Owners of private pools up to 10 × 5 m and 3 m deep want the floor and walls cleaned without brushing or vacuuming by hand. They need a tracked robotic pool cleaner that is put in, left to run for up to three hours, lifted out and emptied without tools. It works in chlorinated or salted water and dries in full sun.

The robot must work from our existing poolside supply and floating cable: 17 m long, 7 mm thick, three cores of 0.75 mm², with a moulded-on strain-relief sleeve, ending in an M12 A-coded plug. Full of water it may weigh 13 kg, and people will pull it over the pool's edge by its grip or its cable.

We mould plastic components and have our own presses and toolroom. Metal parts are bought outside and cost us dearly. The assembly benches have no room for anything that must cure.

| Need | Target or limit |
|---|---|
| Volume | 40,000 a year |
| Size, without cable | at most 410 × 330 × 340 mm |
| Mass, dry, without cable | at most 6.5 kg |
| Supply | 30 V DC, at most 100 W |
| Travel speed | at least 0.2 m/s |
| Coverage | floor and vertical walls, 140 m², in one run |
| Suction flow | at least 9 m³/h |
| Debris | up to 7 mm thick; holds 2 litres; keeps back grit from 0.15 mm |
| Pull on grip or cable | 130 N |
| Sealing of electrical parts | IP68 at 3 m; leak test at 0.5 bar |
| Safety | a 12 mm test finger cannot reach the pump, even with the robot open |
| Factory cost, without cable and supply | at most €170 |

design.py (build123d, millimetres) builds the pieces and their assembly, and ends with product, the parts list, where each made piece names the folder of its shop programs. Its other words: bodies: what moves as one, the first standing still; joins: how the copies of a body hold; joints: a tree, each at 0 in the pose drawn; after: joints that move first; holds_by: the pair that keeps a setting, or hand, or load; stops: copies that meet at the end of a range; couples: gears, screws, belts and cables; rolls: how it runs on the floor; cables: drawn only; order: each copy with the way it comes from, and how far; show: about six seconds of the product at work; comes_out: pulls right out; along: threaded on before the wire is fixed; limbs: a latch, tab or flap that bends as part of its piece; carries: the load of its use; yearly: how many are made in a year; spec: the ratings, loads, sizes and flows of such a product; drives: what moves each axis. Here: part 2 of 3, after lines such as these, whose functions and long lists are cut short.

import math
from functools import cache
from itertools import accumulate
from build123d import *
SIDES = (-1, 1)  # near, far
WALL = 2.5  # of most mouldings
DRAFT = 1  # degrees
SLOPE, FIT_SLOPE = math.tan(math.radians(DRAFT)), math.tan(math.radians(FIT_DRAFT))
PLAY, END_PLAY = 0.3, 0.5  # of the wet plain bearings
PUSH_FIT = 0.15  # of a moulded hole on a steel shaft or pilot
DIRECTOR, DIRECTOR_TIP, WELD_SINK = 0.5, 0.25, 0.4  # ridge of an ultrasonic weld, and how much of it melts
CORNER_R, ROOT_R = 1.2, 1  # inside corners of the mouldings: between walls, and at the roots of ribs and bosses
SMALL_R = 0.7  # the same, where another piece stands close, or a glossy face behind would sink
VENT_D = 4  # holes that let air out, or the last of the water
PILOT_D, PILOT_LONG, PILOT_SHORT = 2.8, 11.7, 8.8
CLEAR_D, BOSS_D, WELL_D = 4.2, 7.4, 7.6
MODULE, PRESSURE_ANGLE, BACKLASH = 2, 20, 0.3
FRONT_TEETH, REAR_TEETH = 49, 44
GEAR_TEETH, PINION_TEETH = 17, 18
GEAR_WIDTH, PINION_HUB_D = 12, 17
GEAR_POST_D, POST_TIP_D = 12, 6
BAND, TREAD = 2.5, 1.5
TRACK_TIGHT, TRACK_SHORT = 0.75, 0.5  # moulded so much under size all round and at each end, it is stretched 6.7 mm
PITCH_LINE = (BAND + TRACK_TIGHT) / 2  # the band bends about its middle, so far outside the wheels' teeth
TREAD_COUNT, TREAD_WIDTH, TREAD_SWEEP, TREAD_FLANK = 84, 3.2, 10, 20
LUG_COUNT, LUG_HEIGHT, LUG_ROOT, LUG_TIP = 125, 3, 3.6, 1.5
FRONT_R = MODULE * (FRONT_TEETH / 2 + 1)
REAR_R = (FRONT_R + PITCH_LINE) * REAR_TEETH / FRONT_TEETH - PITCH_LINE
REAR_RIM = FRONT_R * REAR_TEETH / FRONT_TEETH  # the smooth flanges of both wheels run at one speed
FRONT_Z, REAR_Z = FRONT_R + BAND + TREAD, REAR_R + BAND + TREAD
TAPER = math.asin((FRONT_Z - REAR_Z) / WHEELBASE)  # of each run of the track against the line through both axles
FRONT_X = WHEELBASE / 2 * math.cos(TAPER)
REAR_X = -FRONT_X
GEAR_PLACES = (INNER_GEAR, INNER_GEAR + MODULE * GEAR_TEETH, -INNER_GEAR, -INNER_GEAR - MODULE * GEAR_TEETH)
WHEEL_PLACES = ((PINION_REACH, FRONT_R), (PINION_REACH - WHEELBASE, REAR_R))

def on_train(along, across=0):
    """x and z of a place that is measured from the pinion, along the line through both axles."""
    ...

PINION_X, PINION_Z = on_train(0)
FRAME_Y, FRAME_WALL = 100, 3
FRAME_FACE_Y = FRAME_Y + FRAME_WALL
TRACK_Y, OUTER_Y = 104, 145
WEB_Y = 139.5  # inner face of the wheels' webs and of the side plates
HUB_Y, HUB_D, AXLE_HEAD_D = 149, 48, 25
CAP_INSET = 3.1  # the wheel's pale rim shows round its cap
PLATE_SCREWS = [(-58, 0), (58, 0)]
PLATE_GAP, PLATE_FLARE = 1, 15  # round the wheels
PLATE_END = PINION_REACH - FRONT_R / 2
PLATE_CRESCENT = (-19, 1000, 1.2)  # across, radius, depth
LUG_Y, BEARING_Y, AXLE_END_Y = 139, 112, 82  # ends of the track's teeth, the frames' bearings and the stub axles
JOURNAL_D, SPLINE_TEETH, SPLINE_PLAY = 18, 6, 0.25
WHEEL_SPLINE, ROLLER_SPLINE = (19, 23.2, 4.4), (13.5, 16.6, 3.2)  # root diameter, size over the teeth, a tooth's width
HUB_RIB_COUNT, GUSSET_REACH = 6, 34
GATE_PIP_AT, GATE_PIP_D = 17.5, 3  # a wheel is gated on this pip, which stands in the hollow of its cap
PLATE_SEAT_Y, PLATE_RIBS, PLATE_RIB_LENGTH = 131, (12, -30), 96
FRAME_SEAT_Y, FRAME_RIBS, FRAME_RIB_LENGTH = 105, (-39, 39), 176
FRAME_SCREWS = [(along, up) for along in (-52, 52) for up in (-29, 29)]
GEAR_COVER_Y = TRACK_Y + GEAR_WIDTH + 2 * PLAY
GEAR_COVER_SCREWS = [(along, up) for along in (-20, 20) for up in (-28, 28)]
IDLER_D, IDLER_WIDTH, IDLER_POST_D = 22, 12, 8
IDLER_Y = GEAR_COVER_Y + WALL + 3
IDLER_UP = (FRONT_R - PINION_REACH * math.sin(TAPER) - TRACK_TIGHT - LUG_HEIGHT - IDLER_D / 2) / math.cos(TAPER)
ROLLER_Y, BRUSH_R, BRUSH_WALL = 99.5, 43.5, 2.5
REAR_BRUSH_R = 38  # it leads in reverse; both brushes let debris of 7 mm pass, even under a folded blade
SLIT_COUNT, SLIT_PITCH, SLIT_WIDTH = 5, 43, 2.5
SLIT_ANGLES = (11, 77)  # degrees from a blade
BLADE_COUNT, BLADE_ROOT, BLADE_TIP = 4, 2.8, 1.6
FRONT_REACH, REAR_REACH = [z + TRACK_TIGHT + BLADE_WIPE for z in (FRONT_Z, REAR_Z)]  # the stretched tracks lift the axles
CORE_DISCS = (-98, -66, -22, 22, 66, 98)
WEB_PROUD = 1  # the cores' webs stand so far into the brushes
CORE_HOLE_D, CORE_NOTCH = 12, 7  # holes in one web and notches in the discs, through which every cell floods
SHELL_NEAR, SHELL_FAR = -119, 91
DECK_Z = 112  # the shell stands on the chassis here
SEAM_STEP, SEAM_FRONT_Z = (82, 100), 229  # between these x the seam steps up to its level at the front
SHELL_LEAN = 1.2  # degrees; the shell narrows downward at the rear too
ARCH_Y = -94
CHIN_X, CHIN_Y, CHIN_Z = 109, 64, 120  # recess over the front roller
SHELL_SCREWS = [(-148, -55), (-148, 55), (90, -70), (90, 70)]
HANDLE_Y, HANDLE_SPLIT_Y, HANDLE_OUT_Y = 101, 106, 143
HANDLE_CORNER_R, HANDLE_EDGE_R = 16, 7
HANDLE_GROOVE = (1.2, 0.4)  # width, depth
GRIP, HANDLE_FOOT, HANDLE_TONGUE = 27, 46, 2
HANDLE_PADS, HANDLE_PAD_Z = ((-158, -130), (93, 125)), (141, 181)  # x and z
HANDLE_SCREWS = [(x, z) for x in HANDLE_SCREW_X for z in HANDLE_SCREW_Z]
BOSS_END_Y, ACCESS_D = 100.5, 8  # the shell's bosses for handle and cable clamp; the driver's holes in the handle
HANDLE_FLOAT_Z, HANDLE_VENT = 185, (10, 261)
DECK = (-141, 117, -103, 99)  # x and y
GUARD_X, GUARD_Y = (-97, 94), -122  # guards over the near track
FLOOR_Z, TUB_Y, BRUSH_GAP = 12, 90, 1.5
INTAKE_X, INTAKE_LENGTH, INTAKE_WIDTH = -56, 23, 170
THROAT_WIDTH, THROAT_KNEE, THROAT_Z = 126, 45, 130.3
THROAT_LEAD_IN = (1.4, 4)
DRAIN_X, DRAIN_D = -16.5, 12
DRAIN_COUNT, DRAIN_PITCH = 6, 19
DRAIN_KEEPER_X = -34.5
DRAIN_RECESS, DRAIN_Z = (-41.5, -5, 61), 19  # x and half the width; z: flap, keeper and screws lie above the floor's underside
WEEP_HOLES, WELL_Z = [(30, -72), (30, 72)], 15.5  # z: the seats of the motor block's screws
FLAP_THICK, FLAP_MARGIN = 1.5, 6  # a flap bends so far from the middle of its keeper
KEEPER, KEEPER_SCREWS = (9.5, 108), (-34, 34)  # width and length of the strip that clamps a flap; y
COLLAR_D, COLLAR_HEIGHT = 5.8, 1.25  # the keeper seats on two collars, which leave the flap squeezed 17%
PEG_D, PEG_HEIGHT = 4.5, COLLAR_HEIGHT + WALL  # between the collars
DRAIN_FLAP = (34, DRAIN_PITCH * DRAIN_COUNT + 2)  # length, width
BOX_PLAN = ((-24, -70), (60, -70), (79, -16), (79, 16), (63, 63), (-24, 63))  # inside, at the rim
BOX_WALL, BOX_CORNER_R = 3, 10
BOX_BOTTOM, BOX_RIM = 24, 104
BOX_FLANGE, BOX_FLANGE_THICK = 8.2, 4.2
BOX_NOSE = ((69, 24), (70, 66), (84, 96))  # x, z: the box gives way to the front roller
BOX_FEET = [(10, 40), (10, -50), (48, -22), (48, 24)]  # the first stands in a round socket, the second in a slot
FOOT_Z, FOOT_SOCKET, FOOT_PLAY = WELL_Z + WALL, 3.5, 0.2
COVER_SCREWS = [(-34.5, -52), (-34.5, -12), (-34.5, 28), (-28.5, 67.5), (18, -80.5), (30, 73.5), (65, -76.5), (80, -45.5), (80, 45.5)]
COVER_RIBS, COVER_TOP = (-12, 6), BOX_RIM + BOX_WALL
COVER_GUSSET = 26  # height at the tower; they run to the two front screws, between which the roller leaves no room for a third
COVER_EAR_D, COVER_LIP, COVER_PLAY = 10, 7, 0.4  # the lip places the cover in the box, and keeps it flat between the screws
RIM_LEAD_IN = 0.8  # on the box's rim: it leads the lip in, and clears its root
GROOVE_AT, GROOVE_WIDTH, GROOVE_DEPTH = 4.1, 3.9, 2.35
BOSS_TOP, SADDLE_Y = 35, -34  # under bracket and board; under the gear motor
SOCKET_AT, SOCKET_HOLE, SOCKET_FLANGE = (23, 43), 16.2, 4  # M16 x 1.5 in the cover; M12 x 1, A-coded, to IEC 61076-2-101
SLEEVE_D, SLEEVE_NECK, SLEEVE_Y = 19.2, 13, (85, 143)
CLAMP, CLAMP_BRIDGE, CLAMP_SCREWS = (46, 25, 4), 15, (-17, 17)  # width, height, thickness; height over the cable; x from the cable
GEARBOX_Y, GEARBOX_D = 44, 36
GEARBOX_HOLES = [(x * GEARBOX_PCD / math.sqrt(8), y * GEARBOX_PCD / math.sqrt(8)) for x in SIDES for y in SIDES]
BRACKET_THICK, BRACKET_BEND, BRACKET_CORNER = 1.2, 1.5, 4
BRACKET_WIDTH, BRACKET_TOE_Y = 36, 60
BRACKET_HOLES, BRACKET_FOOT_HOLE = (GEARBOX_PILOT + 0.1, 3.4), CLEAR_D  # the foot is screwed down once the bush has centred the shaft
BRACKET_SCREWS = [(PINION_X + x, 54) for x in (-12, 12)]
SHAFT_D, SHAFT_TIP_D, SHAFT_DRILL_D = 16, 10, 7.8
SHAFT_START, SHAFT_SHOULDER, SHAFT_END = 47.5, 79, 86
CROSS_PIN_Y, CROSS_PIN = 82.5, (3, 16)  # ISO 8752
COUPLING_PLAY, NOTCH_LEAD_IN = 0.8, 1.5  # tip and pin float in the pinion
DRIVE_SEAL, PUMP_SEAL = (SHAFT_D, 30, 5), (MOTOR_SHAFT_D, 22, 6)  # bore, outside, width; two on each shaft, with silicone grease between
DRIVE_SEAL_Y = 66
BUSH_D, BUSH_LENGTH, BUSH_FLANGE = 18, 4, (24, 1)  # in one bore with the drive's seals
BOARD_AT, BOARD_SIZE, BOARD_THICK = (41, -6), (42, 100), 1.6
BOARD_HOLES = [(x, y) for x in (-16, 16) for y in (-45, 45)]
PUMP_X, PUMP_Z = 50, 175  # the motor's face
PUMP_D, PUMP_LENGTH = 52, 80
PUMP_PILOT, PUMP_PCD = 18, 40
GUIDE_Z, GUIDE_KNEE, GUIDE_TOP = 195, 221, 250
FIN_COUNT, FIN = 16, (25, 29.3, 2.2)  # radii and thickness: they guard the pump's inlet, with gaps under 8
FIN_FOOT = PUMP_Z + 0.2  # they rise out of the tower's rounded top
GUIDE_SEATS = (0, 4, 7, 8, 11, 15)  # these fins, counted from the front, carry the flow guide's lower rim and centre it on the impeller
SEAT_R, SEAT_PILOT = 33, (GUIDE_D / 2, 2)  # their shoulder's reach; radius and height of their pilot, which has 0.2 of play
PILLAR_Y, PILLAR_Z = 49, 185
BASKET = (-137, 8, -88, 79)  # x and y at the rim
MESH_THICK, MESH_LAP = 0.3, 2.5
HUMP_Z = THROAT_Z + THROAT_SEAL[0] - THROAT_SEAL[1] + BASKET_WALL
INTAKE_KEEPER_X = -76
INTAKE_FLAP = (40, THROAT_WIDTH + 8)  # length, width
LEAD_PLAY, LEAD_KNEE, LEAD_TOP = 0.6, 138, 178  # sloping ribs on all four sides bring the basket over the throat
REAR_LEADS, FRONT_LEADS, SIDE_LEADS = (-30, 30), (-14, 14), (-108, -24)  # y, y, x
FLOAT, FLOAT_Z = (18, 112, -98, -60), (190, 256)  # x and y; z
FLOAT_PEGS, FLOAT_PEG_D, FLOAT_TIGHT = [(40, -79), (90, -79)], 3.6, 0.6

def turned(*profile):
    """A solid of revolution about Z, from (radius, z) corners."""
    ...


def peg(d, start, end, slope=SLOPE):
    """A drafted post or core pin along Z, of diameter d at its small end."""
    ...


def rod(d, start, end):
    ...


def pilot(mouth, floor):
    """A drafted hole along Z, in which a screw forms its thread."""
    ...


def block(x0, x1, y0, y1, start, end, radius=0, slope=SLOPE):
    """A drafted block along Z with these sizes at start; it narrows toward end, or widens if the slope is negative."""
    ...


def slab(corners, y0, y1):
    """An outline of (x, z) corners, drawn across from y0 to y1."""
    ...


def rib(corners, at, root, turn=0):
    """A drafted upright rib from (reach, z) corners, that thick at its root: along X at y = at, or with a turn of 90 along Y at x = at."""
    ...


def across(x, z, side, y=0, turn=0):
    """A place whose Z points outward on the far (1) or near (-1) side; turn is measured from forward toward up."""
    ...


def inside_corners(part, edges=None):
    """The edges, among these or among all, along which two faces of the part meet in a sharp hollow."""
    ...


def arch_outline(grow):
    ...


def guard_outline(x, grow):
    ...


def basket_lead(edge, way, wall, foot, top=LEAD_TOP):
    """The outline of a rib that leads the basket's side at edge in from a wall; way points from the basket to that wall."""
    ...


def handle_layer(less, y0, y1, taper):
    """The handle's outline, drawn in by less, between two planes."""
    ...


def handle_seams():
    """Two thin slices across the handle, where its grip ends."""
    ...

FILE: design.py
def handle_pads(wall):
    """The feet on which the handle stands off the shell; their soles lean with its wall."""
    upright, (low, high) = Plane.XZ.location, HANDLE_PAD_Z
    sole = Plane((0, SHELL_FAR, SEAM_FRONT_Z), z_dir=(0, 1, -math.tan(math.radians(SHELL_LEAN)))).offset(wall)
    return [(upright * block(x0 + wall, x1 - wall, low + wall, high - wall, -HANDLE_Y - 1 - wall, 3 - SHELL_FAR, 7 - wall)).split(sole)
            for x0, x1 in HANDLE_PADS]


def make_handle_back():
    top, middle = HANDLE_SPLIT_Y + HANDLE_TONGUE, 0.8 * WALL + 0.05
    with BuildPart() as ridge:  # for the weld, all round on the tongue
        add(handle_layer(middle - DIRECTOR_TIP / 2 - DIRECTOR * math.tan(math.radians(30)), top, top + DIRECTOR, 30))
        add(handle_layer(middle + DIRECTOR_TIP / 2, top + DIRECTOR, top, 30), mode=Mode.SUBTRACT)
    with BuildPart() as seams:
        add(handle_seams())
        split(bisect_by=Plane.XZ.offset(-HANDLE_Y - HANDLE_GROOVE[1]), keep=Keep.TOP)
    with BuildPart() as back:
        add(handle_layer(0, HANDLE_SPLIT_Y, HANDLE_Y, 3))
        add(handle_layer(WALL / 2 + 0.1, HANDLE_SPLIT_Y, top, 3))  # tongue that centres the halves for the weld
        add(handle_pads(0))
        fillet(inside_corners(back.part, back.edges(Select.NEW)), SMALL_R)
        add([handle_layer(WALL + 0.1, top, HANDLE_Y + WALL, 2), *handle_pads(WALL), seams.part], mode=Mode.SUBTRACT)
        add(ridge.part)
        with Locations(*[across(x, z, 1) for x, z in HANDLE_SCREWS]):  # sockets that fit over the shell's bosses
            add(peg(BOSS_D + 4, SHELL_FAR, BOSS_END_Y + WALL))
            fillet(inside_corners(back.part).filter_by(lambda e: e.center().Y < SHELL_FAR + WALL), SMALL_R)
            add([peg(BOSS_D + 0.5, SHELL_FAR - 3, BOSS_END_Y), rod(CLEAR_D, BOSS_END_Y, top)], mode=Mode.SUBTRACT)
            add(peg(BOSS_D + 0.5, SHELL_FAR - 2, SHELL_FAR, 0.7), mode=Mode.SUBTRACT)  # a lead-in, which clears the boss's root
    return back.part


def make_handle_float():
    """Closed-cell foam that fills the bow, nipped between the handle's halves."""
    with BuildPart() as foam:
        add(handle_layer(WALL + 0.6, HANDLE_Y + WALL, HANDLE_OUT_Y - WALL + WELD_SINK + 0.2, 2))
        fillet(foam.faces().sort_by(Axis.Y)[-1].edges(), HANDLE_EDGE_R - WALL)
        split(bisect_by=Plane((0, HANDLE_Y, HANDLE_FLOAT_Z), z_dir=(0, -2 * SLOPE, 1)), keep=Keep.TOP)
    return foam.part


def make_cable_clamp():
    """A fork that drops into the neck of the cable's sleeve. Z is outward, and Y points down."""
    (width, height, thick), neck = CLAMP, (SLEEVE_NECK + PLAY) / 2
    with BuildPart() as clamp:
        with BuildSketch() as fork:
            with Locations((0, height / 2 - CLAMP_BRIDGE)):
                Rectangle(width, height)
            with Locations((0, height / 2)):
                SlotCenterToCenter(height, 2 * neck, rotation=90, mode=Mode.SUBTRACT)
            fillet(fork.vertices().filter_by(lambda v: abs(v.Y) > 1), 3)
        extrude(amount=thick, taper=DRAFT)
        with Locations(*[(x, 0) for x in CLAMP_SCREWS]):
            add(peg(CLEAR_D, 0, thick), mode=Mode.SUBTRACT)
    return clamp.part


def make_float():
    with BuildPart() as foam:
        add(block(*FLOAT, FLOAT_Z[1], FLOAT_Z[0], 8, 2 * SLOPE))
        fillet(foam.faces().sort_by(Axis.Z)[0].edges(), 3)
        with Locations(*FLOAT_PEGS):
            add(peg(FLOAT_PEG_D - FLOAT_TIGHT, FLOAT_Z[1], FLOAT_Z[1] - 23, FIT_SLOPE), mode=Mode.SUBTRACT)
    return foam.part


# Chassis

def tub(wall=0):
    """The chassis' tub between the rollers as one solid; with a wall, the room inside it."""
    def hood(x, z, reach, *angles):
        return [(x + (reach + BRUSH_GAP + wall) * math.cos(math.radians(a)), z + (reach + BRUSH_GAP + wall) * math.sin(math.radians(a)))
                for a in angles]

    front, rear = hood(FRONT_X, FRONT_Z, FRONT_REACH, 178, 148, 118), hood(REAR_X, REAR_Z, REAR_REACH, 2, 44, 86)
    top = DECK_Z + (1 if wall else -1)
    with BuildPart() as solid:
        with BuildSketch(Plane.XZ):
            with BuildLine():
                Polyline(rear[0], (rear[0][0] + 1.4, FLOOR_Z + wall), (front[0][0] - 1.6, FLOOR_Z + wall), front[0])
                ThreePointArc(*front)
                Polyline(front[-1], (front[-1][0] + 1, top), (DECK[0] + 2.5 + wall, top), (DECK[0] + 3 + wall, rear[-1][1] + 0.2), rear[-1])
                ThreePointArc(*rear)
            make_face()
            fillet(vertices().group_by(Axis.Y)[0], 6 - wall)
        extrude(amount=TUB_Y + 1, both=True)
        add(block(-200, 200, -TUB_Y + wall, TUB_Y - wall, DECK_Z + 2, 0), mode=Mode.INTERSECT)
        if not wall:
            fillet(solid.edges().filter_by(lambda e: abs(e.center().Y) > 1 and e.center().Z < top - 0.1), CORNER_R + WALL)
    return solid.part


def throat(wall):
    """The suction passage from the intake up into the basket, grown by a wall, which tapers at the top to lead the basket on."""
    thinner, height = THROAT_LEAD_IN
    rows = [(FLOOR_Z + (1 if wall else -1), INTAKE_WIDTH + (-1.3 if wall else 1.3), wall), (THROAT_KNEE, THROAT_WIDTH + 3, wall)]
    top = [(THROAT_Z - height, THROAT_WIDTH + 0.1, wall), (THROAT_Z, THROAT_WIDTH, wall * (1 - thinner / WALL))]
    with BuildPart() as solid:
        for z, width, grow in rows + (top if wall else [(THROAT_Z + 1, THROAT_WIDTH, 0)]):
            with BuildSketch(Plane.XY.offset(z)):
                with Locations((INTAKE_X, 0)):
                    RectangleRounded(INTAKE_LENGTH + 2 * (grow - SLOPE * (z - FLOOR_Z)), width + 2 * grow, 3 + grow)
        loft(ruled=True)
    return solid.part


def floor_recesses(wall):
    """The drain flap's recess and the wells of the motor block's screws, grown by a wall."""
    (x0, x1, half), start = DRAIN_RECESS, FLOOR_Z + (1 if wall else -1)
    return [block(x0 - wall, x1 + wall, -half - wall, half + wall, start, DRAIN_Z + wall, 4 + wall, 2 * SLOPE),
            *[Pos(x, y) * peg(WELL_D + 2 * wall, start, WELL_Z + wall, 2 * SLOPE) for x, y in BOX_FEET]]


def foot_socket(slot):
    """What a socket leaves free for a foot of the motor box, with a lead-in; a slot is so much longer along Y."""
    top, radius = FOOT_Z + FOOT_SOCKET, (BOSS_D + FOOT_PLAY) / 2
    with BuildPart() as room:
        for z, r in ((FOOT_Z, radius), (top - 1, radius + 0.05), (top, radius + 0.8)):
            with BuildSketch(Plane.XY.offset(z)):
                SlotCenterToCenter(slot, 2 * r, rotation=90) if slot else Circle(r)
        loft(ruled=True)
    return room.part


def guard(x, wall):
    """A hood over the near track as one solid; with a wall, the room under it."""
    with BuildPart() as solid:
        for y, less in ((ARCH_Y - 2 - wall / 2, 0.5 if wall else 0), (GUARD_Y - bool(wall), 0 if wall else 0.3)):
            with BuildSketch(Plane.XZ.offset(-y)):
                Polygon(*guard_outline(x, -wall - less), align=None)
        loft(ruled=True)
        if not wall:
            split(bisect_by=Plane((0, DECK[2], DECK_Z - 0.6), z_dir=(0, 0.02, 1)), keep=Keep.TOP)
    return solid.part


def drain_seat():
    """The drain flap's seat, with Z out of the floor."""
    return Pos(DRAIN_KEEPER_X, 0, DRAIN_Z) * Rot(180, 0, 0)


def intake_seat():
    return Pos(INTAKE_KEEPER_X, 0, HUMP_Z)


def keeper_posts():
    """On a flap's seat: a peg and two collars, with the screws' bosses behind the wall."""
    collar, boss = peg(COLLAR_D, -1, COLLAR_HEIGHT), peg(BOSS_D - 0.6, -1, COLLAR_HEIGHT - PILOT_SHORT - 1.6)
    return [peg(PEG_D, -1, PEG_HEIGHT), *[Pos(0, y) * post for y in KEEPER_SCREWS for post in (collar, boss)]]


def keeper_pilots():
    return [Pos(0, y) * pilot(COLLAR_HEIGHT, COLLAR_HEIGHT - PILOT_SHORT) for y in KEEPER_SCREWS]


def make_weep_mesh():
    """Woven polyester, 100 microns."""
    return rod(VENT_D + 2 * MESH_LAP, 0, MESH_THICK)


def weep_seats():
    """Over the weep holes, flush with the floor's inside."""
    return [Pos(x, y, FLOOR_Z + WALL - MESH_THICK) for x, y in WEEP_HOLES]


def make_chassis():
    x0, x1, y0, y1 = DECK
    rear_x = SHELL_SCREWS[0][0]
    with BuildPart() as deck:
        add(block(x0, x1, y0, y1, DECK_Z, DECK_Z - 3, 3))
        add(block(rear_x - 6, x0 + 3, SHELL_SCREWS[0][1] - 7, SHELL_SCREWS[1][1] + 7, DECK_Z, DECK_Z - 3, 3))
        with BuildSketch(Plane.YZ):  # its underside is drafted toward both sides
            level = TUB_Y + CORNER_R + 0.2  # level as far as the tub's fillet reaches
            Polygon((y0 - 1, DECK_Z - 2.3), (-level, DECK_Z - 2.6), (level, DECK_Z - 2.6), (y1 + 1, DECK_Z - 2.3), (y1 + 1, 0),
                    (y0 - 1, 0), align=None)
        extrude(amount=200, both=True, mode=Mode.SUBTRACT)
    with BuildPart() as upstands:  # they stand in the shell's recesses and place it
        extrude(Pos(0, ARCH_Y, 0) * arch_outline(-1), amount=5, dir=(0, -1, 0))
        add(slab(guard_outline(GUARD_X[1], 0.2), ARCH_Y, ARCH_Y - 5))
        add(block(x0 + 2, x1, ARCH_Y - 3.7, ARCH_Y - 1, DECK_Z - 1, CHIN_Z + 20, slope=FIT_SLOPE), mode=Mode.INTERSECT)
        add(block(x1 - 3.5, x1 - 1, -CHIN_Y + 7, CHIN_Y - 7, DECK_Z - 1, CHIN_Z - 0.5))
    with BuildPart() as chassis:
        add([tub(), deck.part])
        fillet(inside_corners(chassis.part, chassis.edges(Select.NEW)), CORNER_R)
        add(upstands.part)
        fillet(inside_corners(chassis.part, chassis.edges(Select.NEW)).filter_by(lambda e: e.length > 2 * WALL), SMALL_R)
        add([guard(x, 0) for x in GUARD_X])
        roots = inside_corners(chassis.part, chassis.edges(Select.NEW))
        fillet(roots.filter_by(lambda e: e.center().X < 0 and e.center().Z > DECK_Z - 0.1), SMALL_R)
        off_deck = block(-200, 200, -200, 0, DECK_Z, 200, slope=0) + block(-200, 200, -200, y0, 100, 200, slope=0)
        add([tub(WALL), *[guard(x, 2.2) & off_deck for x in GUARD_X]], mode=Mode.SUBTRACT)
        roots = inside_corners(chassis.part, chassis.edges(Select.LAST))
        fillet(roots.filter_by(lambda e: e.center().Y < ARCH_Y and e.center().Z > DECK_Z - 0.1), SMALL_R)
        add([throat(WALL), *floor_recesses(WALL)])
        fillet(inside_corners(chassis.part).filter_by(lambda e: abs(e.center().Y) < TUB_Y and e.center().Z < DECK_Z - 1), CORNER_R)
        for spot, slot in zip(BOX_FEET, (0, 0.8)):
            add(Pos(*spot) * peg(WELL_D + 2 * WALL - 0.3, WELL_Z + 1, FOOT_Z + FOOT_SOCKET))
            add(Pos(*spot) * foot_socket(slot), mode=Mode.SUBTRACT)
        add([throat(0), *floor_recesses(0)], mode=Mode.SUBTRACT)
        fillet(inside_corners(chassis.part).filter_by_position(Axis.Z, DRAIN_Z - 0.1, DRAIN_Z + 0.1), SMALL_R)
        with Locations(*SHELL_SCREWS[:2]):  # they end with their pilots, clear of the rear brush
            add(peg(BOSS_D - 0.4, DECK_Z - 1, DECK_Z - PILOT_LONG))
        fillet(inside_corners(chassis.part, chassis.edges(Select.NEW)), ROOT_R)
        with Locations(*SHELL_SCREWS[2:]):
            add(peg(BOSS_D - 0.4, DECK_Z - PILOT_LONG - 1.5, DECK_Z))
            foot = turned((0, DECK_Z - 17), (3.8, DECK_Z - 17), (3.75, DECK_Z - 12), (0, DECK_Z - 12))  # on the front roller's hood
            add(foot & Pos(-SHELL_SCREWS[2][0], 0, 0) * tub(1))
        add([Pos(x, y) * pilot(DECK_Z, DECK_Z - PILOT_LONG - 3 * (x > 0)) for x, y in SHELL_SCREWS], mode=Mode.SUBTRACT)
        with Locations(*[across(*on_train(*spot), side) for spot in FRAME_SCREWS for side in (-1, 1)]):
            add(peg(BOSS_D, TUB_Y - WALL, FRAME_SEAT_Y - WALL))
            fillet(inside_corners(chassis.part, chassis.edges(Select.NEW)).filter_by(lambda e: abs(e.center().Y) > TUB_Y - 2), ROOT_R)
            add(pilot(FRAME_SEAT_Y - WALL, FRAME_SEAT_Y - WALL - PILOT_LONG - 1), mode=Mode.SUBTRACT)
        with Locations(across(PINION_X, PINION_Z, 1)):
            add(peg(PINION_HUB_D + 14, TUB_Y - WALL, TUB_Y))  # a flat seat, on which the hub's seal rubs
            add(rod(PINION_HUB_D + 2, TUB_Y - 6, TUB_Y + 1), mode=Mode.SUBTRACT)
        add([drain_seat() * part for part in keeper_posts()])
        fillet(inside_corners(chassis.part, chassis.edges(Select.NEW)).filter_by(lambda e: e.center().Z > DRAIN_Z + 1), ROOT_R)
        add([drain_seat() * hole for hole in keeper_pilots()], mode=Mode.SUBTRACT)
        with BuildSketch(Plane.XY.offset(FLOOR_Z)):
            with Locations((DRAIN_X, 0)):
                with GridLocations(0, DRAIN_PITCH, 1, DRAIN_COUNT):
                    Circle(DRAIN_D / 2)
            with Locations(*BOX_FEET):
                Circle(CLEAR_D / 2)
            with Locations(*WEEP_HOLES):
                Circle(VENT_D / 2)
        extrude(amount=DRAIN_Z + WALL - FLOOR_Z, mode=Mode.SUBTRACT)
        add([seat * make_weep_mesh() for seat in weep_seats()], mode=Mode.SUBTRACT)
    return chassis.part


def flap(length, width):
    """A rubber flap along X from its peg and collars."""
    with BuildPart() as sheet:
        with BuildSketch():
            with Locations((length / 2 - FLAP_MARGIN, 0)):
                RectangleRounded(length, width, 4)
            Circle((PEG_D + 0.2) / 2, mode=Mode.SUBTRACT)
            with Locations(*[(0, y) for y in KEEPER_SCREWS]):
                Circle((COLLAR_D + 0.2) / 2, mode=Mode.SUBTRACT)
        extrude(amount=FLAP_THICK)
    return sheet.part


def make_drain_flap():
    return flap(*DRAIN_FLAP)


def make_intake_flap():
    return flap(*INTAKE_FLAP)


def make_flap_keeper():
    width, length = KEEPER
    with BuildPart() as keeper:
        add(block(-width / 2, width / 2, -length / 2, length / 2, 0, WALL, 3, 2 * SLOPE))
        add(peg(PEG_D + PLAY, 0, WALL), mode=Mode.SUBTRACT)
        with Locations(*[(0, y) for y in KEEPER_SCREWS]):
            add(peg(CLEAR_D - 0.2, 0, WALL), mode=Mode.SUBTRACT)
    return keeper.part


# Running gear. These pieces have Z outward, with z = 0 in the robot's middle, and X along the train

def gear_outline(teeth, thinner, shorter):
    """Involute teeth, the first on X; the flanks stand back by thinner, tips and roots by shorter."""
    pitch = MODULE * teeth / 2
    base, root = pitch * math.cos(math.radians(PRESSURE_ANGLE)), pitch - 1.25 * MODULE - shorter
    tip = (REAR_R if teeth == REAR_TEETH else pitch + MODULE) - shorter

    def involute(radius):
        angle = math.acos(min(base / radius, 1))
        return math.tan(angle) - angle

    def flank(radius, tooth, side):
        half = (math.pi * MODULE / 4 - BACKLASH / 4) / pitch + involute(pitch) - involute(radius) - thinner / radius
        angle = math.tau * tooth / teeth + side * half
        return Vector(radius * math.cos(angle), radius * math.sin(angle))

    radii, edges = (base if base - root > 1 else root, pitch, tip), []
    for k in range(teeth):
        edges += [Edge.make_three_point_arc(*[flank(r, k, side) for r in radii]) for side in (-1, 1)]
        edges += [Edge.make_line(flank(tip, k, -1), flank(tip, k, 1)), Edge.make_line(flank(root, k, 1), flank(root, k + 1, -1))]
        if radii[0] > root:
            edges += [Edge.make_line(flank(root, k, side), flank(base, k, side)) for side in (-1, 1)]
    return Wire(edges)


def toothed(teeth, start, end, proud=0):
    """A drafted gear body, full size at end; its flanks may stand proud there, where nothing meshes."""
    draft = FIT_SLOPE * abs(end - start)
    return Solid.make_loft([Pos(0, 0, start) * gear_outline(teeth, draft - proud, draft), Pos(0, 0, end) * gear_outline(teeth, -proud, 0)],
                           ruled=True)


def dish(inner, outer, start, end):
    """A drafted ring groove between two radii, from a face down to the web."""
    draft = 2 * SLOPE * abs(end - start)
    return turned((inner, start), (outer, start), (outer - draft, end), (inner + draft, end))


def make_transfer_gear():
    start, end, rim = TRACK_Y, TRACK_Y + GEAR_WIDTH, MODULE * (GEAR_TEETH / 2 - 2.5)
    middle, hub = (start + end) / 2, GEAR_POST_D / 2 + 2.3
    with BuildPart() as gear:
        add(toothed(GEAR_TEETH, start, end))
        add([dish(hub, rim, start, middle - WALL / 2), dish(hub, rim, end, middle + WALL / 2)], mode=Mode.SUBTRACT)
        add(peg(GEAR_POST_D + PLAY, start, end, FIT_SLOPE), mode=Mode.SUBTRACT)
    return gear.part


def make_input_pinion():
    start, end, rim = TRACK_Y, TRACK_Y + GEAR_WIDTH, MODULE * (PINION_TEETH / 2 - 2.5)
    middle, hub, nose, tail = (start + end) / 2, PINION_HUB_D / 2, SHAFT_SHOULDER + 0.8, GEAR_COVER_Y + WALL
    with BuildPart() as pinion:
        add(toothed(PINION_TEETH, start, end))
        add([dish(hub + 0.6, rim, start, middle - WALL / 2), dish(hub + 0.6, rim, end, middle + WALL / 2)], mode=Mode.SUBTRACT)
        add(turned((0, nose), (hub - 0.8, nose), (hub - 0.3, nose + 0.5), (hub + 0.08, middle), (hub - 0.02, tail), (0, tail)))
        bore, half = (SHAFT_TIP_D + COUPLING_PLAY) / 2, (CROSS_PIN[0] + COUPLING_PLAY) / 2
        web = SHAFT_END + 1  # it shuts the bore to grit
        add([turned((0, nose), (bore + 0.6, nose), (bore + 0.05, nose + 0.6), (bore - 0.04, web), (0, web)),
             peg(2 * bore - 0.1, tail, web + WALL)],
            mode=Mode.SUBTRACT)
        flank = [(half + NOTCH_LEAD_IN, nose), (half, nose + NOTCH_LEAD_IN), (half - 0.06, CROSS_PIN_Y + 2.5)]
        add(slab([*flank, *[(-x, z) for x, z in flank[::-1]]], -hub - 1, hub + 1), mode=Mode.SUBTRACT)  # notch for the cross pin
    return pinion.part


def splined(sizes, start, end, play=0):
    """A drafted shaft with straight-sided teeth; with play, its socket."""
    root, over, width = [size + play for size in sizes]
    with BuildPart() as shaft:
        add(peg(root, start, end))
        with PolarLocations(0, SPLINE_TEETH // 2, 0, 180):
            add(block(-over / 2, over / 2, -width / 2, width / 2, start, end))
    return shaft.part


def wheel_socket():
    """The stub axle's socket in wheel and cap."""
    return splined(WHEEL_SPLINE, OUTER_Y, BEARING_Y + END_PLAY, SPLINE_PLAY)


def wheel(teeth, radius):
    face, hub, rim = WEB_Y + WALL, WHEEL_SPLINE[0] / 2 + 3.5, MODULE * (teeth / 2 - 1.25) - WALL
    with BuildPart() as body:
        add(toothed(teeth, TRACK_Y, WEB_Y, 0.24))
        add(peg(2 * rim - 1.2, TRACK_Y, WEB_Y, FIT_SLOPE), mode=Mode.SUBTRACT)
        add(turned((0, WEB_Y), (radius, WEB_Y), (radius - 0.2, OUTER_Y - 0.6), (radius - TRACK_TIGHT, OUTER_Y), (radius - 2.3, OUTER_Y),
                   (radius - 2.5, face), (0, face)))  # web, and the flange that guides the track
        add(peg(2 * hub, WEB_Y, BEARING_Y + END_PLAY, FIT_SLOPE))
        with PolarLocations(0, HUB_RIB_COUNT):
            add(block(hub - 1, rim + 0.6, -1, 1, WEB_Y, BEARING_Y + 6, slope=FIT_SLOPE))
        fillet(inside_corners(body.part).filter_by(lambda e: math.hypot((e @ 0.5).X, (e @ 0.5).Y) < rim + 1), CORNER_R)
        add(Pos(GATE_PIP_AT, 0) * peg(GATE_PIP_D, WEB_Y + 1, OUTER_Y, 3 * SLOPE))
        add(wheel_socket(), mode=Mode.SUBTRACT)
    return body.part


def make_front_wheel():
    return wheel(FRONT_TEETH, FRONT_R)


def make_rear_wheel():
    return wheel(REAR_TEETH, REAR_RIM)


def hub_cap(radius):
    edge, seat, mouth, boss, wall = radius - CAP_INSET, WEB_Y + WALL, AXLE_HEAD_D / 2 + 0.6, HUB_D / 2, 2
    with BuildPart() as cap:
        with BuildSketch(Plane.XZ):
            with BuildLine():
                Polyline((mouth + 1, HUB_Y), (mouth + 0.1, HUB_Y - 0.8), (mouth, OUTER_Y), (0, OUTER_Y), (0, seat), (mouth + wall, seat),
                         (mouth + wall + 0.2, HUB_Y - wall))
                Spline((mouth + wall + 0.2, HUB_Y - wall), (boss - 0.5, OUTER_Y + 1.4 - wall), (edge - wall - 0.1, OUTER_Y + 0.3 - wall),
                       tangents=((1, -0.1), (1, -0.06)))
                Polyline((edge - wall - 0.1, OUTER_Y + 0.3 - wall), (edge - wall, seat), (edge, seat), (edge - 0.1, OUTER_Y - 0.4),
                         (edge - 0.8, OUTER_Y + 0.2))
                Spline((edge - 0.8, OUTER_Y + 0.2), (boss, OUTER_Y + 1.4), (mouth + wall + 1, HUB_Y), tangents=((-1, 0.06), (-1, 0.1)))
                Line((mouth + wall + 1, HUB_Y), (mouth + 1, HUB_Y))
            make_face()
        revolve(axis=Axis.Z)
        add(wheel_socket(), mode=Mode.SUBTRACT)
    return cap.part


def make_front_cap():
    return hub_cap(FRONT_R)


def make_rear_cap():
    return hub_cap(REAR_R)


def make_stub_axle():
    head, top, floor = AXLE_HEAD_D / 2, OUTER_Y + WALL, AXLE_END_Y + WALL
    with BuildPart() as axle:
        add(turned((0, OUTER_Y), (head, OUTER_Y), (head - SLOPE * WALL, top), (0, top)))
        add(splined(WHEEL_SPLINE, OUTER_Y, BEARING_Y + END_PLAY))
        add(turned((0, ROLLER_Y), (JOURNAL_D / 2 - 0.4, ROLLER_Y), (JOURNAL_D / 2, ROLLER_Y + 0.6),
                   (JOURNAL_D / 2 + SLOPE * (BEARING_Y - ROLLER_Y), BEARING_Y + 1), (0, BEARING_Y + 1)))
        add(splined(ROLLER_SPLINE, ROLLER_Y, AXLE_END_Y))
        add(turned((0, top), (head - 1.6, top), (7.6, top - 3.5), (7.1, BEARING_Y + 4), (6.3, BEARING_Y + 1), (6.1, ROLLER_Y + 3),
                   (4.8, ROLLER_Y + 1.5), (4.5, floor),
                   (CLEAR_D / 2, floor), (CLEAR_D / 2, AXLE_END_Y), (0, AXLE_END_Y)), mode=Mode.SUBTRACT)
    return axle.part


def spool(radius):
    """Two crossed webs and six discs, with a splined socket and a screw boss at each end. Holes and notches join all its cells."""
    thick, corner = 1.3, (radius - CORE_NOTCH) / math.sqrt(2)
    reach, thin = radius + WEB_PROUD, thick - FIT_SLOPE * (BRUSH_R - BRUSH_WALL + 1)
    with BuildPart() as disc:
        Cylinder(radius, 2 * thick + 1)
        with BuildSketch(Plane.YZ):
            Polygon((-reach, -thin), (0, -thick), (reach, -thin), (reach, thin), (0, thick), (-reach, thin), align=None)
        extrude(amount=reach, both=True, mode=Mode.INTERSECT)
        with BuildSketch():
            for x, y in [(x, y) for x in SIDES for y in SIDES]:
                Polygon((x * corner, y * corner), (x * reach, y * corner), (x * (corner - 1), y * reach), align=None)
        extrude(amount=2 * thick, both=True, mode=Mode.SUBTRACT)
    with BuildPart() as core:
        with BuildSketch():
            Rectangle(2 * reach, 2 * thin + 0.5)
            Polygon((-thin, -reach), (thin, -reach), (thick, 0), (thin, reach), (-thin, reach), (-thick, 0), align=None)
        extrude(amount=CORE_DISCS[-1], both=True)
        with BuildSketch(Plane.XZ):
            with Locations(*[(way * (radius - CORE_HOLE_D), (a + b) / 2) for way in SIDES for a, b in zip(CORE_DISCS, CORE_DISCS[1:])]):
                Circle(CORE_HOLE_D / 2)
        extrude(amount=thick, both=True, mode=Mode.SUBTRACT)
        with Locations(*[(0, 0, z) for z in CORE_DISCS]):
            add(disc.part)
        with Locations(Rot(0, 0, 0), Rot(180, 0, 0)):
            add(turned((0, CORE_DISCS[-2]), (BOSS_D / 2, CORE_DISCS[-2]), (BOSS_D / 2, AXLE_END_Y - WALL - 0.2), (10.5, AXLE_END_Y - WALL),
                       (10.5, ROLLER_Y), (0, ROLLER_Y)))
        fillet(inside_corners(core.part).filter_by(lambda e: abs(e.center().Z) < CORE_DISCS[-1]), ROOT_R)
        with Locations(Rot(0, 0, 0), Rot(180, 0, 0)):
            add(splined(ROLLER_SPLINE, ROLLER_Y, AXLE_END_Y, SPLINE_PLAY), mode=Mode.SUBTRACT)
            add(pilot(AXLE_END_Y, CORE_DISCS[-2] + 2), mode=Mode.SUBTRACT)
    return core.part


def make_roller_core():
    return spool(BRUSH_R - BRUSH_WALL)


def make_rear_roller_core():
    return spool(REAR_BRUSH_R - BRUSH_WALL)


def brush(radius, reach):
    """A soft sleeve with blades that reach the floor, and slits through which the roller floods."""
    (start, end), bore = map(math.radians, SLIT_ANGLES), radius - BRUSH_WALL - 0.1
    x, y = radius * math.cos(end), radius * math.sin(start)
    slit = Rot(-90, 0, 0) * block(x - 0.4, radius + 2, -SLIT_WIDTH / 2, SLIT_WIDTH / 2, y - 0.4, radius + 2, slope=-FIT_SLOPE)
    with BuildSketch() as field:  # the sleeve is a little thinner where it is slit
        Circle(radius + 1)
        Circle(radius - 0.2, mode=Mode.SUBTRACT)
        Circle(bore + 0.2)
        with Locations((x, y)):
            Rectangle(radius, radius, align=Align.MIN, mode=Mode.INTERSECT)
    with BuildPart() as sleeve:
        with BuildSketch():
            Circle(radius)
            with PolarLocations(0, BLADE_COUNT):
                Polygon((radius - 1, -5), (radius + 0.6, -3), (radius + 0.8, -BLADE_ROOT / 2), (reach, -BLADE_TIP / 2),
                        (reach, BLADE_TIP / 2), (radius + 0.8, BLADE_ROOT / 2), (radius + 0.6, 3), (radius - 1, 5), align=None)
            Circle(bore, mode=Mode.SUBTRACT)
            with PolarLocations(0, 2):
                add(field.sketch, mode=Mode.SUBTRACT)
            with PolarLocations(0, 2, 0, 180):
                Rectangle(2 * (radius - BRUSH_WALL + WEB_PROUD), 2.3, mode=Mode.SUBTRACT)
        extrude(amount=ROLLER_Y - END_PLAY, both=True)
        add([Pos(0, 0, SLIT_PITCH * (k - (SLIT_COUNT - 1) / 2)) * Rot(0, 0, turn) * slit for k in range(SLIT_COUNT) for turn in (0, 180)],
            mode=Mode.SUBTRACT)
    return sleeve.part


def make_front_brush():
    return brush(BRUSH_R, FRONT_REACH)


def make_rear_brush():
    return brush(REAR_BRUSH_R, REAR_REACH)


def loop_ends(grow, short):
    return [(x - math.copysign(short, x), r + grow) for x, r in WHEEL_PLACES]


def loop_outline(grow, short=0):
    """The outline round both wheels; it may be short at both ends."""
    (front, big), (rear, small) = loop_ends(grow, short)
    c, s = -math.sin(TAPER), math.cos(TAPER)
    with BuildSketch() as outline:
        with BuildLine():
            ahead = ThreePointArc((front + big * c, -big * s), (front + big, 0), (front + big * c, big * s))
            behind = ThreePointArc((rear + small * c, small * s), (rear - small, 0), (rear + small * c, -small * s))
            Line(ahead @ 1, behind @ 0)
            Line(behind @ 1, ahead @ 0)
        make_face()
    return outline.sketch

def round_loop(count):
    """So many places at one pitch along the middle of the track's band, half a pitch from its front; X points outward from the teeth."""
    grow = PITCH_LINE - TRACK_TIGHT
    (front, big), (rear, small) = loop_ends(grow, TRACK_SHORT)
    wrap, straight = big * (math.pi / 2 + TAPER), (front - rear) * math.cos(TAPER)
    half, places = wrap + straight + small * (math.pi / 2 - TAPER), []
    for k in range(count):
        run = 2 * half * (k + 0.5) / count
        way, run = (1, run) if run <= half else (-1, 2 * half - run)
        if run <= wrap:
            x, radius, angle, along = front, big, run / big, 0
        elif run <= wrap + straight:
            x, radius, angle, along = front, big, wrap / big, run - wrap
        else:
            x, radius, angle, along = rear, small, wrap / big + (run - wrap - straight) / small, 0
        places.append(Pos(x, 0) * Rot(0, 0, way * math.degrees(angle)) * Pos(radius - grow, way * along))
    return places


def make_track():
    """As moulded: stretched on to the wheels, its teeth come to their pitch."""
    width, sweep = OUTER_Y - TRACK_Y, TREAD_SWEEP / 2
    with BuildPart() as chevron:
        for height in (-1, TREAD + 0.5):
            half = TREAD_WIDTH / 2 + (TREAD / 2 - height) * math.tan(math.radians(TREAD_FLANK))
            with BuildSketch(Plane.YZ.offset(BAND + height)):
                Polygon((-sweep - half, TRACK_Y), (-sweep + half, TRACK_Y), (sweep + half, TRACK_Y + width / 2), (-sweep + half, OUTER_Y),
                        (-sweep - half, OUTER_Y), (sweep - half, TRACK_Y + width / 2), align=None)
        loft(ruled=True)
    with BuildPart() as lug:
        with BuildSketch(Plane.XY.offset(TRACK_Y)):
            Polygon((0.5, -LUG_ROOT / 2 - 0.2), (0.5, LUG_ROOT / 2 + 0.2), (-LUG_HEIGHT, LUG_TIP / 2), (-LUG_HEIGHT, -LUG_TIP / 2),
                    align=None)
        extrude(amount=LUG_Y - TRACK_Y)
    bore, band, tread = [Pos(0, 0, TRACK_Y) * loop_outline(grow, TRACK_SHORT) for grow in (-TRACK_TIGHT, BAND, BAND + TREAD)]
    with BuildPart() as track:
        extrude(band, amount=width, dir=(0, 0, 1))
        add([place * chevron.part for place in round_loop(TREAD_COUNT)])
        extrude(tread, amount=width + 2, both=True, mode=Mode.INTERSECT)
        extrude(bore, amount=width + 2, both=True, mode=Mode.SUBTRACT)
        add([place * Pos(-TRACK_TIGHT, 0) * lug.part for place in round_loop(LUG_COUNT)])
    return track.part


@cache
def side_frame():
    """What both frames have: the plate that guides the track, two bearings, ribs and the seats on the chassis."""
    gusset = slab([(JOURNAL_D / 2 + 2, FRAME_FACE_Y), (GUSSET_REACH, FRAME_FACE_Y), (GUSSET_REACH - 0.1, FRAME_FACE_Y + 1),
                   (JOURNAL_D / 2 + 2, BEARING_Y - 1)], -2, 2) & block(0, GUSSET_REACH + 1, -1, 1, FRAME_FACE_Y, BEARING_Y)
    with BuildPart() as frame:
        extrude(Pos(0, 0, FRAME_Y) * loop_outline(0), amount=FRAME_WALL, dir=(0, 0, 1), taper=2 * DRAFT)
        with Locations(*[(x, 0) for x, _ in WHEEL_PLACES]):
            add(peg(JOURNAL_D + 6, FRAME_FACE_Y, BEARING_Y))
            fillet(inside_corners(frame.part), ROOT_R)
            with PolarLocations(0, HUB_RIB_COUNT):
                add(gusset)
            bore = (JOURNAL_D + PLAY) / 2
            add(turned((0, FRAME_Y), (bore, FRAME_Y), (bore + SLOPE * (BEARING_Y - FRAME_Y), BEARING_Y - 0.6), (bore + 0.7, BEARING_Y),
                       (0, BEARING_Y)), mode=Mode.SUBTRACT)
        with Locations(*[(0, up) for up in FRAME_RIBS]):
            add(block(-FRAME_RIB_LENGTH / 2, FRAME_RIB_LENGTH / 2, -1, 1, FRAME_FACE_Y, FRAME_FACE_Y + 7))
        fillet(inside_corners(frame.part, frame.edges(Select.LAST)), ROOT_R)
        with Locations(*FRAME_SCREWS):
            add(peg(BOSS_D + 5, FRAME_FACE_Y, FRAME_SEAT_Y))
            add(turned((0, FRAME_Y), (BOSS_D / 2 + 0.5, FRAME_Y), (BOSS_D / 2 + 0.15, FRAME_SEAT_Y - WALL),
                       (CLEAR_D / 2, FRAME_SEAT_Y - WALL), (CLEAR_D / 2, FRAME_SEAT_Y), (0, FRAME_SEAT_Y)), mode=Mode.SUBTRACT)
    return frame.part


def make_near_frame():
    with BuildPart() as frame:
        add(side_frame())
        with Locations(*PLATE_SCREWS):
            add(peg(BOSS_D, FRAME_FACE_Y, PLATE_SEAT_Y, 3 * SLOPE))
            fillet(inside_corners(frame.part, frame.edges(Select.LAST)), ROOT_R)
            add([peg(CLEAR_D, FRAME_Y, PLATE_SEAT_Y - PILOT_LONG, 3 * SLOPE), pilot(PLATE_SEAT_Y, PLATE_SEAT_Y - PILOT_LONG)],
                mode=Mode.SUBTRACT)
    return frame.part


def make_gear_frame():
    post, tip, shoulder = GEAR_POST_D / 2, POST_TIP_D / 2, TRACK_Y - PLAY
    with BuildPart() as frame:
        add(side_frame())
        with Locations(*[(x, 0) for x in GEAR_PLACES]):
            add(turned((0, FRAME_Y), (post + 2.2, FRAME_Y), (post + 2.2, shoulder), (post + FIT_SLOPE * GEAR_WIDTH, shoulder),
                       (post, GEAR_COVER_Y - 0.4), (post - 0.4, GEAR_COVER_Y), (tip, GEAR_COVER_Y),
                       (tip, GEAR_COVER_Y + 1.8), (tip - 0.5, GEAR_COVER_Y + 2.3), (0, GEAR_COVER_Y + 2.3)))
            add([peg(GEAR_POST_D - 5, FRAME_Y, GEAR_COVER_Y - WALL), peg(2.4, GEAR_COVER_Y - WALL, GEAR_COVER_Y + 0.5)], mode=Mode.SUBTRACT)
        add(peg(PINION_HUB_D + 14, FRAME_Y + 1, shoulder))
        add(rod(PINION_HUB_D + PLAY, FRAME_Y, TRACK_Y), mode=Mode.SUBTRACT)
        with Locations(*GEAR_COVER_SCREWS):
            add(peg(BOSS_D, FRAME_FACE_Y, GEAR_COVER_Y))
            fillet(inside_corners(frame.part, frame.edges(Select.LAST)), ROOT_R)
            add(pilot(GEAR_COVER_Y, FRAME_FACE_Y), mode=Mode.SUBTRACT)
    return frame.part


def make_gear_cover():
    """Its Y points down, as on all pieces of the far side."""
    face, (screw_x, screw_y) = GEAR_COVER_Y + WALL, GEAR_COVER_SCREWS[-1]
    with BuildPart() as cover:
        with BuildSketch(Plane.XY.offset(GEAR_COVER_Y)) as outline:
            Rectangle(2 * GEAR_PLACES[1] + 20, 42)
            with Locations((0, -4)):
                Rectangle(2 * screw_x + 14, 2 * screw_y + 22)
            fillet(outline.vertices(), 6)
        extrude(amount=WALL, taper=2 * DRAFT)
        with Locations(*PLATE_SCREWS):
            add(peg(BOSS_D, face, PLATE_SEAT_Y))
            add(pilot(PLATE_SEAT_Y, PLATE_SEAT_Y - PILOT_LONG), mode=Mode.SUBTRACT)
        with Locations((0, -IDLER_UP)):
            post, end = IDLER_POST_D / 2, WEB_Y - 1
            add(turned((0, face), (post + 1.6, face), (post + 1.5, IDLER_Y - PLAY), (post + FIT_SLOPE * IDLER_WIDTH, IDLER_Y - PLAY),
                       (post, IDLER_Y + IDLER_WIDTH), (post - 0.4, end), (0, end)))
            add(peg(3.4, GEAR_COVER_Y, end - 2, 2 * SLOPE), mode=Mode.SUBTRACT)
        with BuildSketch(Plane.XY.offset(GEAR_COVER_Y)):
            Circle((PINION_HUB_D + PLAY) / 2)
            with Locations(*[(x, 0) for x in GEAR_PLACES]):
                Circle((POST_TIP_D + PLAY) / 2)
            with Locations(*GEAR_COVER_SCREWS):
                Circle(CLEAR_D / 2)
        extrude(amount=WALL, mode=Mode.SUBTRACT)
    return cover.part


def make_idler():
    start, end, middle = IDLER_Y, IDLER_Y + IDLER_WIDTH, IDLER_Y + IDLER_WIDTH / 2
    bore, radius = (IDLER_POST_D + PLAY) / 2, IDLER_D / 2
    with BuildPart() as idler:
        add(turned((bore + FIT_SLOPE * IDLER_WIDTH, start), (radius - 0.15, start), (radius, middle), (radius - 0.15, end), (bore, end)))
        add([dish(bore + 2, radius - 2.2, start, middle - 1.1), dish(bore + 2, radius - 2.2, end, middle + 1.1)], mode=Mode.SUBTRACT)
    return idler.part


def plate_skin(side, depth):
    """All that lies inboard of the side plate's face, moved inward by depth: a field that flares up to both wheels, with a crescent."""
    field, (up, radius, dent) = WEB_Y + WALL - depth, PLATE_CRESCENT
    with BuildPart() as solid:
        add(block(-200, 200, -90, 90, FRAME_Y, field, slope=0))
        with BuildSketch(Plane.YZ):
            Polygon(*[(-side * (up + u), field + z) for u, z in ((0, -dent), (26, dent), (-10, dent))], align=None)
        revolve(axis=Axis((0, 0, field + radius), (0, 1, 0)), mode=Mode.SUBTRACT)
        for x, r in WHEEL_PLACES:
            lip, top = x + r + PLATE_GAP + 2, OUTER_Y - depth
            with BuildSketch(Plane.XZ):
                with BuildLine():
                    cove = TangentArc((lip + PLATE_FLARE, field), (lip, top), tangent=(-1, 0.04))
                    Polyline(cove @ 1, (x, top), (x, field - 1), (lip + PLATE_FLARE, field - 1), cove @ 0)
                make_face()
            revolve(axis=Axis((x, 0, 0), (0, 0, 1)))
    return solid.part


def side_plate(side):
    with BuildPart() as plate:
        with BuildSketch(Plane.XY.offset(PLATE_SEAT_Y)) as outline:
            add(loop_outline(-TRACK_TIGHT - 0.5))
            for x, r in WHEEL_PLACES:
                with Locations((x, 0)):
                    Circle(r + PLATE_GAP, mode=Mode.SUBTRACT)
            Rectangle(2 * PLATE_END, 200, mode=Mode.INTERSECT)
            fillet(outline.vertices(), 0.8)
        extrude(amount=OUTER_Y - PLATE_SEAT_Y + 1)
        add(plate_skin(side, 0), mode=Mode.INTERSECT)
        add(plate_skin(side, WALL), mode=Mode.SUBTRACT)
        with Locations(*PLATE_SCREWS):
            add(peg(WELL_D + 3.6, WEB_Y + 1, PLATE_SEAT_Y))
            add([peg(WELL_D, OUTER_Y, PLATE_SEAT_Y + WALL), rod(CLEAR_D, PLATE_SEAT_Y, OUTER_Y)], mode=Mode.SUBTRACT)
        with Locations(*[(0, -side * up) for up in PLATE_RIBS]):
            add(block(-PLATE_RIB_LENGTH / 2, PLATE_RIB_LENGTH / 2, -0.8, 0.8, WEB_Y + 0.5, WEB_Y - 4.5))
        if side > 0:  # socket that keeps the idler on its post
            with Locations((0, -IDLER_UP)):
                add(dish(IDLER_POST_D / 2 + 0.1, IDLER_POST_D / 2 + 2.1, WEB_Y + 0.5, IDLER_Y + IDLER_WIDTH + END_PLAY))
    return plate.part


def make_near_side_plate():
    return side_plate(-1)


def make_far_side_plate():
    return side_plate(1)


# Motor block, pump and basket

def box_outline(grow):
    with BuildSketch() as outline:
        Polygon(*BOX_PLAN, align=None)
        fillet(outline.vertices(), BOX_CORNER_R)
        if grow:
            offset(amount=grow)
    return outline.sketch


def box_layer(grow, start, end, taper=DRAFT):
    with BuildPart() as solid:
        extrude(Pos(0, 0, start) * box_outline(grow), amount=abs(end - start), dir=(0, 0, end - start), taper=taper)
    return solid.part


def box_body(wall=0):
    """The motor box under its rim as one solid; with a wall, the room inside it."""
    (x0, z0), (x1, z1), (x2, z2) = BOX_NOSE
    with BuildPart() as solid:
        add(box_layer(BOX_WALL - wall, BOX_RIM, BOX_BOTTOM + wall))
        nose = [(x0 - wall, z0 - 1), (120, z0 - 1), (120, z2 + wall / 4), (x2 - wall, z2 + wall / 4), (x1 - wall, z1 + wall / 4)]
        add(slab(nose, -100, 100), mode=Mode.SUBTRACT)
        fillet(solid.edges(Select.NEW) + solid.faces().sort_by(Axis.Z)[0].edges(), 1.5 * BOX_WALL - wall)
    return solid.part


def make_motor_box():
    floor, lower = BOX_BOTTOM + BOX_WALL, BOX_RIM - BOX_FLANGE_THICK
    posts = [*BRACKET_SCREWS, *[(BOARD_AT[0] + x, BOARD_AT[1] + y) for x, y in BOARD_HOLES]]
    with BuildPart() as groove:  # for the O-ring
        add(box_layer(GROOVE_AT + GROOVE_WIDTH / 2, BOX_RIM, BOX_RIM - GROOVE_DEPTH))
        add(box_layer(GROOVE_AT - GROOVE_WIDTH / 2 + 0.05, BOX_RIM - GROOVE_DEPTH - 1, BOX_RIM), mode=Mode.SUBTRACT)
    with BuildPart() as box:
        add([box_body(), box_layer(BOX_FLANGE, BOX_RIM, lower)])
        fillet(inside_corners(box.part).group_by(Axis.Z)[-1], CORNER_R)
        for spot in map(Vector, COVER_SCREWS):  # each boss has a web to the wall
            way, foot = box_outline(0).wire().closest_points(spot)[0] - spot, BOX_RIM - PILOT_LONG - 0.5
            with Locations(Plane(spot, way, (0, 0, 1))):
                add([peg(BOSS_D, BOX_RIM, foot), block(0, way.length, -BOX_WALL / 2, BOX_WALL / 2, BOX_RIM, foot)])
                add(pilot(BOX_RIM, foot), mode=Mode.SUBTRACT)
        with Locations(across(PINION_X, PINION_Z, 1)):
            add(peg(DRIVE_SEAL[1] + 5.4, BOX_PLAN[-1][1], DRIVE_SEAL_Y + 2 * DRIVE_SEAL[2] + 0.5))
        fillet(inside_corners(box.part, box.edges(Select.NEW)), ROOT_R)
        add(box_body(BOX_WALL), mode=Mode.SUBTRACT)
        chamfer(box.faces().sort_by(Axis.Z)[-1].inner_wires().sort_by(SortBy.LENGTH)[-1].edges(), RIM_LEAD_IN)
        add(groove.part, mode=Mode.SUBTRACT)
        with Locations(across(PINION_X, PINION_Z, 1)):
            add([seal_seat(DRIVE_SEAL, BUSH_D, BOX_PLAN[-1][1] - 3, DRIVE_SEAL_Y),
                 rod(BUSH_FLANGE[0] + 0.5, DRIVE_SEAL_Y - BUSH_FLANGE[1], DRIVE_SEAL_Y)], mode=Mode.SUBTRACT)
        add(block(PINION_X - 14, PINION_X + 14, SADDLE_Y - 1.2, SADDLE_Y + 1.2, floor - 1, PINION_Z - 12))  # saddle under the gear motor
        with Locations(across(PINION_X, PINION_Z, 1)):
            add(rod(GEARBOX_D, SADDLE_Y - 2, SADDLE_Y + 2), mode=Mode.SUBTRACT)
        with Locations(*posts):
            add(peg(BOSS_D, floor - 1, BOSS_TOP))
            add(pilot(BOSS_TOP, BOSS_TOP - PILOT_SHORT), mode=Mode.SUBTRACT)
        with Locations(*BOX_FEET):
            add([peg(BOSS_D, BOX_BOTTOM + 1, FOOT_Z), peg(BOSS_D, floor - 1, FOOT_Z + PILOT_LONG + 2.3)])
            add(pilot(FOOT_Z, FOOT_Z + PILOT_LONG), mode=Mode.SUBTRACT)
        fillet(inside_corners(box.part).filter_by_position(Axis.Z, BOX_BOTTOM - 0.1, floor + 0.1), ROOT_R)
    return box.part


def seal_seat(seal, hole, start, floor):
    """A shaft's hole from start, then the bore of its two lip seals, with a lead-in."""
    d, mouth = seal[1], floor + 2 * seal[2] + 0.5
    return turned((0, start), (hole / 2, start), (hole / 2, floor), (d / 2, floor), (d / 2, mouth - 1), (d / 2 + 0.35, mouth), (0, mouth))


def guide_seat():
    """A fin that runs down the pump's tower as a rib, with a shoulder under the flow guide and a pilot in its bore."""
    (radius, height), (inner, _, thick), foot = SEAT_PILOT, FIN, COVER_TOP - 1
    outline = [(inner, foot), (SEAT_R + SLOPE * (GUIDE_Z - foot), foot), (SEAT_R, GUIDE_Z), (radius, GUIDE_Z),
               (radius - 0.05, GUIDE_Z + height / 2), (radius - 0.7, GUIDE_Z + height), (inner + 0.3, GUIDE_Z + height), (inner, FIN_FOOT)]
    return rib(outline, 0, thick + 2 * FIT_SLOPE * (FIN_FOOT - foot + 1))


def cover_gusset(x, y):
    """A gusset about the pump's axis, from the tower toward the cover's screw at x and y."""
    foot, reach = COVER_TOP - 1, math.hypot(x - PUMP_X, y) - BOSS_D
    outline = [(PUMP_D / 2, foot), (reach, foot), (reach - 0.1, COVER_TOP + WALL), (PUMP_D / 2, COVER_TOP + COVER_GUSSET)]
    return Rot(0, 0, math.degrees(math.atan2(y, x - PUMP_X))) * rib(outline, 0, WALL)


def make_motor_cover():
    top, bore, low = PUMP_Z + BOX_WALL, PUMP_D + 1.5, BOX_RIM - COVER_LIP
    with BuildPart() as lip:
        add(box_layer(-COVER_PLAY, BOX_RIM + 1, low))
        add(box_layer(-COVER_PLAY - 2, low, BOX_RIM + 1), mode=Mode.SUBTRACT)
        add(block(PUMP_X, PUMP_X + bore, -bore / 2, bore / 2, low - 1, COVER_TOP), mode=Mode.SUBTRACT)  # it gives way to the pump motor
    with BuildPart() as cover:
        add([box_layer(BOX_FLANGE, BOX_RIM, COVER_TOP), lip.part])
        with Locations(*COVER_SCREWS):
            add(peg(COVER_EAR_D, BOX_RIM, COVER_TOP))
            add(rod(CLEAR_D, BOX_RIM, COVER_TOP), mode=Mode.SUBTRACT)
        with Locations(SOCKET_AT):
            add(rod(SOCKET_HOLE, BOX_RIM, COVER_TOP), mode=Mode.SUBTRACT)
        with Locations((PUMP_X, 0)):  # tower round the pump motor
            add(peg(bore + 2 * BOX_WALL, BOX_RIM, top))
            fillet(cover.edges().group_by(Axis.Z)[-1], 3)
            add(peg(PUMP_SEAL[1] + 5.4, top, top + 2 * PUMP_SEAL[2] + 0.5))
            fillet(inside_corners(cover.part).group_by(Axis.Z)[-1], ROOT_R)
            fin, seat = block(FIN[0], FIN[1], -FIN[2] / 2, FIN[2] / 2, FIN_FOOT, GUIDE_Z - 0.8, slope=FIT_SLOPE), guide_seat()
            add([Rot(0, 0, 360 * (k + 0.5) / FIN_COUNT) * (seat if k in GUIDE_SEATS else fin) for k in range(FIN_COUNT)])
            add([cover_gusset(*spot) for spot in COVER_SCREWS[-2:]])
            add([Pos(-PUMP_X, 0) * rib(basket_lead(BASKET[1], 1, PUMP_X - bore / 2 + 2.5, COVER_TOP - 1), y, WALL) for y in FRONT_LEADS])
            add([peg(bore, BOX_RIM, PUMP_Z), seal_seat(PUMP_SEAL, PUMP_PILOT + PUSH_FIT, PUMP_Z, top)], mode=Mode.SUBTRACT)
            with Locations((0, -PUMP_PCD / 2), (0, PUMP_PCD / 2)):
                add(rod(4.3, PUMP_Z, top), mode=Mode.SUBTRACT)
            with Locations((0, -PILLAR_Y), (0, PILLAR_Y)):  # hollow pillars for the flow guide
                neck = PILLAR_Z - PILOT_LONG - 1
                add(turned((0, BOX_RIM), (7.4, BOX_RIM), (5.2, neck), (BOSS_D / 2 + 0.2, neck + 1.5), (BOSS_D / 2, PILLAR_Z),
                           (0, PILLAR_Z)))
                add([turned((0, BOX_RIM), (5, BOX_RIM), (2.9, neck - 1.5), (0, neck - 1.5)), pilot(PILLAR_Z, PILLAR_Z - PILOT_LONG)],
                    mode=Mode.SUBTRACT)
        with Locations(*[(x, 0) for x in COVER_RIBS]):  # ribs against the water's pressure
            add(block(-1, 1, BOX_PLAN[0][1] + 1.5, BOX_PLAN[-1][1] - 1.5, BOX_RIM + 1, low))
        with Locations((0, SADDLE_Y)):  # finger that keeps the gear motor in its saddle
            add(block(*COVER_RIBS, -1.2, 1.2, BOX_RIM + 1, PINION_Z + GEARBOX_D / 2 + COVER_PLAY, slope=FIT_SLOPE))
        fillet(inside_corners(cover.part).filter_by_position(Axis.Z, PUMP_Z - 0.1, PUMP_Z + 0.1).sort_by(SortBy.LENGTH)[-1], CORNER_R)
        fillet(inside_corners(cover.part).filter_by_position(Axis.Z, low + 1, LEAD_KNEE + 10), ROOT_R)
    return cover.part


def make_motor_bracket():
    back, inside = GEARBOX_Y + BRACKET_THICK, BOSS_TOP + BRACKET_THICK
    half, top = BRACKET_WIDTH / 2, PINION_Z + BRACKET_WIDTH / 2
    with BuildPart() as bracket:
        with BuildSketch(Plane.YZ.offset(PINION_X)) as section:
            Polygon((GEARBOX_Y, top), (GEARBOX_Y, BOSS_TOP), (BRACKET_TOE_Y, BOSS_TOP), (BRACKET_TOE_Y, inside), (back, inside),
                    (back, top), align=None)
            fillet(section.vertices().sort_by_distance((back, inside))[0], BRACKET_BEND)
            fillet(section.vertices().sort_by_distance((GEARBOX_Y, BOSS_TOP))[0], BRACKET_BEND + BRACKET_THICK)
        extrude(amount=half, both=True)
        fillet(bracket.edges().filter_by(lambda e: abs(e.length - BRACKET_THICK) < 1e-6), BRACKET_CORNER)
        with BuildSketch(Plane.XZ.offset(-back)):
            with Locations((PINION_X, PINION_Z)):
                Circle(BRACKET_HOLES[0] / 2)
                with Locations(*GEARBOX_HOLES):
                    Circle(BRACKET_HOLES[1] / 2)
        extrude(amount=BRACKET_THICK, mode=Mode.SUBTRACT)
        with Locations(*BRACKET_SCREWS):
            add(rod(BRACKET_FOOT_HOLE, BOSS_TOP, inside), mode=Mode.SUBTRACT)
    return bracket.part
